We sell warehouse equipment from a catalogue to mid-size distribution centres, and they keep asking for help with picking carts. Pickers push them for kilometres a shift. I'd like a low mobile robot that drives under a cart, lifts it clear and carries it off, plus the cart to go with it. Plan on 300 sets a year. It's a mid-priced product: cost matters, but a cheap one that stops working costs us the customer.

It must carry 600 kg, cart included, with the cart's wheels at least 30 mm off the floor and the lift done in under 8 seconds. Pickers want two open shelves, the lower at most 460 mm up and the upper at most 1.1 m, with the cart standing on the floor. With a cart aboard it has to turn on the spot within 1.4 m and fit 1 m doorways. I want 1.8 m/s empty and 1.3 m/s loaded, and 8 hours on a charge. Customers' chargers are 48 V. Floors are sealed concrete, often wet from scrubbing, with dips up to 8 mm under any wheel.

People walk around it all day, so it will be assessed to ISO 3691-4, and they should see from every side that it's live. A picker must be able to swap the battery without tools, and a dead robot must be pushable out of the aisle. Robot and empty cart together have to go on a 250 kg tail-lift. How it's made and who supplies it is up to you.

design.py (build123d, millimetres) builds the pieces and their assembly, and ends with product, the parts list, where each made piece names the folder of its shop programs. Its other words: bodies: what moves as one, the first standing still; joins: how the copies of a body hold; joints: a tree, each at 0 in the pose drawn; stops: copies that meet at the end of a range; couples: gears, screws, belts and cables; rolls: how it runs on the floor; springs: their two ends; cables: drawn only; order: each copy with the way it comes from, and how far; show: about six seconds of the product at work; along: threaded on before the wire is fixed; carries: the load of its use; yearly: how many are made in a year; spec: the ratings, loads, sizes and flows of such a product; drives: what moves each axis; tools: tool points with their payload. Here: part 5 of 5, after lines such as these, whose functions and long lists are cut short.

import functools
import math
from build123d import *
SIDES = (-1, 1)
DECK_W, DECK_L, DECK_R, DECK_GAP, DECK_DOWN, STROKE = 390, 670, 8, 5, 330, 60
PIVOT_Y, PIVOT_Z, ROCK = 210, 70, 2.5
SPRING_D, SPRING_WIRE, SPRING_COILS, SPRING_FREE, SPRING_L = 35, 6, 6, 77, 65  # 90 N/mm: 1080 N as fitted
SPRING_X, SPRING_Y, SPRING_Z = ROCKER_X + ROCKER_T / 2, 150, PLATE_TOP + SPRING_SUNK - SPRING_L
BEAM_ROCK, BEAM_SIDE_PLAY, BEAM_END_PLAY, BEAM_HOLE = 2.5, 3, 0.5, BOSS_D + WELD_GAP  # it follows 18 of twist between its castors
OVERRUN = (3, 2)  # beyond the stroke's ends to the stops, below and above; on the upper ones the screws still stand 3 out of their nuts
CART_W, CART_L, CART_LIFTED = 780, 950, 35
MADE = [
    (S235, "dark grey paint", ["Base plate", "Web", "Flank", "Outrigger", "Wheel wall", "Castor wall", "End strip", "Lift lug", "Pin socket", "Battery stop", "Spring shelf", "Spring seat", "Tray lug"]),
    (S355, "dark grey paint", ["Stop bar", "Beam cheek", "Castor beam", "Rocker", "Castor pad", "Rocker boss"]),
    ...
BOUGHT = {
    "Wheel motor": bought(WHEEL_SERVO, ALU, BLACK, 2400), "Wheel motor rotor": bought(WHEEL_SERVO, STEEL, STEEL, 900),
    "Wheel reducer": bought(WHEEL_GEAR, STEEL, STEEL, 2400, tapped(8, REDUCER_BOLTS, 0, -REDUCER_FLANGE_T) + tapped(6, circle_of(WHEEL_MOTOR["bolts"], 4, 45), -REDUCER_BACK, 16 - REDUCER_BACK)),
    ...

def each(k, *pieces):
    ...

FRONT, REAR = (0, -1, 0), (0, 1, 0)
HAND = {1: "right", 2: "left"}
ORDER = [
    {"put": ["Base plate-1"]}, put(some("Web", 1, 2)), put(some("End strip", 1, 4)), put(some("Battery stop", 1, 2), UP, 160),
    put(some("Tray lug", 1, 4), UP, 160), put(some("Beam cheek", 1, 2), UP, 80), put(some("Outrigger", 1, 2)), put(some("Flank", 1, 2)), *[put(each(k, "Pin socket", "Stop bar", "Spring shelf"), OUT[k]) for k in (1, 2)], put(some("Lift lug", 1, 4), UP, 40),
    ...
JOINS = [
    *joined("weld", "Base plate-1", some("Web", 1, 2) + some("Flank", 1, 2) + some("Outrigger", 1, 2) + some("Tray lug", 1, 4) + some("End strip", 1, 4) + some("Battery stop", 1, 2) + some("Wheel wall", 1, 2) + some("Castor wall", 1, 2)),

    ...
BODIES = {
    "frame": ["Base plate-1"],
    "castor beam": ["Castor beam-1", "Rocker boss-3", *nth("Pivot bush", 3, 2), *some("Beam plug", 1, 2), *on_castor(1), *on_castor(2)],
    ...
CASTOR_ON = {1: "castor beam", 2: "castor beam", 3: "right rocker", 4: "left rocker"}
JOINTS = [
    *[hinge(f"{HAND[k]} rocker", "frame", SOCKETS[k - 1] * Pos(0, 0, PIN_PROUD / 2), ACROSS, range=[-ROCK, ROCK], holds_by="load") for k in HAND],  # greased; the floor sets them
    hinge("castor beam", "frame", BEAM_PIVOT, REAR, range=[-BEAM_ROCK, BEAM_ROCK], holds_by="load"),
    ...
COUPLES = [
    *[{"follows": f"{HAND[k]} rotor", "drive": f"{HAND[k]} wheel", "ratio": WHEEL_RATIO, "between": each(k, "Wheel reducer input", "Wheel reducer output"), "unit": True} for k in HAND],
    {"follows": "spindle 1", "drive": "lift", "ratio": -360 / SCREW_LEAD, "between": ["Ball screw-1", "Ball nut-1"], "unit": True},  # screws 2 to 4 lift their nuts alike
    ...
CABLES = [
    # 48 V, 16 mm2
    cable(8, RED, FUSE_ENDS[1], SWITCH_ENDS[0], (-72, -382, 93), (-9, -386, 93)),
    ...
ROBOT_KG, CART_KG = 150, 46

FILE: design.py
product = {
    "name": "Latent lifting robot with picking cart",
    "yearly": 300,
    "pieces": {**{name: {"folder": name.lower().replace(" ", "_"), "material": material, "finish": finish} for material, finish, names in MADE for name in names}, **BOUGHT},
    "bodies": BODIES, "joins": JOINS, "joints": JOINTS, "couples": COUPLES,
    "stops": [{"joint": f"{HAND[k]} rocker", "at": s * ROCK, "between": each(k, "Rocker", "Stop bar")} for k in HAND for s in SIDES]
    + [{"joint": "castor beam", "at": s * BEAM_ROCK, "between": ["Castor beam-1", f"Web-{k}"]} for k, s in zip(HAND, SIDES)]
    + [{"joint": "lift", "at": end, "between": ["Linear bush-1", stop]} for end, stop in ((-STROKE - OVERRUN[0], "Guide foot-1"), (OVERRUN[1], "Stop collar-5"))],  # on all four guides
    "springs": [{"copy": f"Rocker spring-{k}", "from": [f"{HAND[k]} rocker", [s * SPRING_X, SPRING_Y, SPRING_Z]], "to": ["frame", [s * SPRING_X, SPRING_Y, SPRING_Z + SPRING_L]]} for k, s in zip(HAND, SIDES)],
    "drives": [
        *[{"joint": f"{HAND[k]} wheel", "by": each(k, "Wheel motor", "Wheel motor rotor"), "rated": 34, "peak": 100, "speed": 1270, "brake": True} for k in HAND],  # 2.4 and 7.2 N m x 15 x 0.95; 2 m/s
        {"joint": "lift", "by": ["Lift motor-1", "Lift motor rotor-1"], "rated": 9000, "peak": 12000, "speed": 10, "brake": True},  # the drive's current limit, which spares the screws' bearings
    ],
    "tools": [{"on": "Deck mat-1", "at": [0, 0, DECK_DOWN + STROKE], "payload_kg": 600}],
    "rolls": {"along": list(FRONT), "wheels": [*[[f"{HAND[k]} wheel", f"Tyre-{k}"] for k in HAND], *[[f"castor wheels {k}", f"Castor wheels-{k}"] for k in CASTOR_ON]]},
    "carries": [{"on": ["Deck mat-1"], "newtons": 5900}],
    "cables": CABLES,
    "order": ORDER,
    "show": [{"move": {"lift": -CART_LIFTED}, "seconds": 0.8}, {"move": {"lift": -STROKE, "cart": STROKE - CART_LIFTED}, "seconds": 0.6}, {"light": True, "seconds": 0.4},
             {"move": {"lift": -CART_LIFTED, "cart": 0}, "seconds": 0.6}, {"move": {"lift": 0}, "seconds": 0.8}, {"move": {"roll": 600}, "seconds": 1.8}, {"move": {"roll": 0}, "seconds": 1.4}],
    "spec": {"grams": 1000 * (ROBOT_KG + CART_KG), "volts": 48, "run_hours": 8},
}
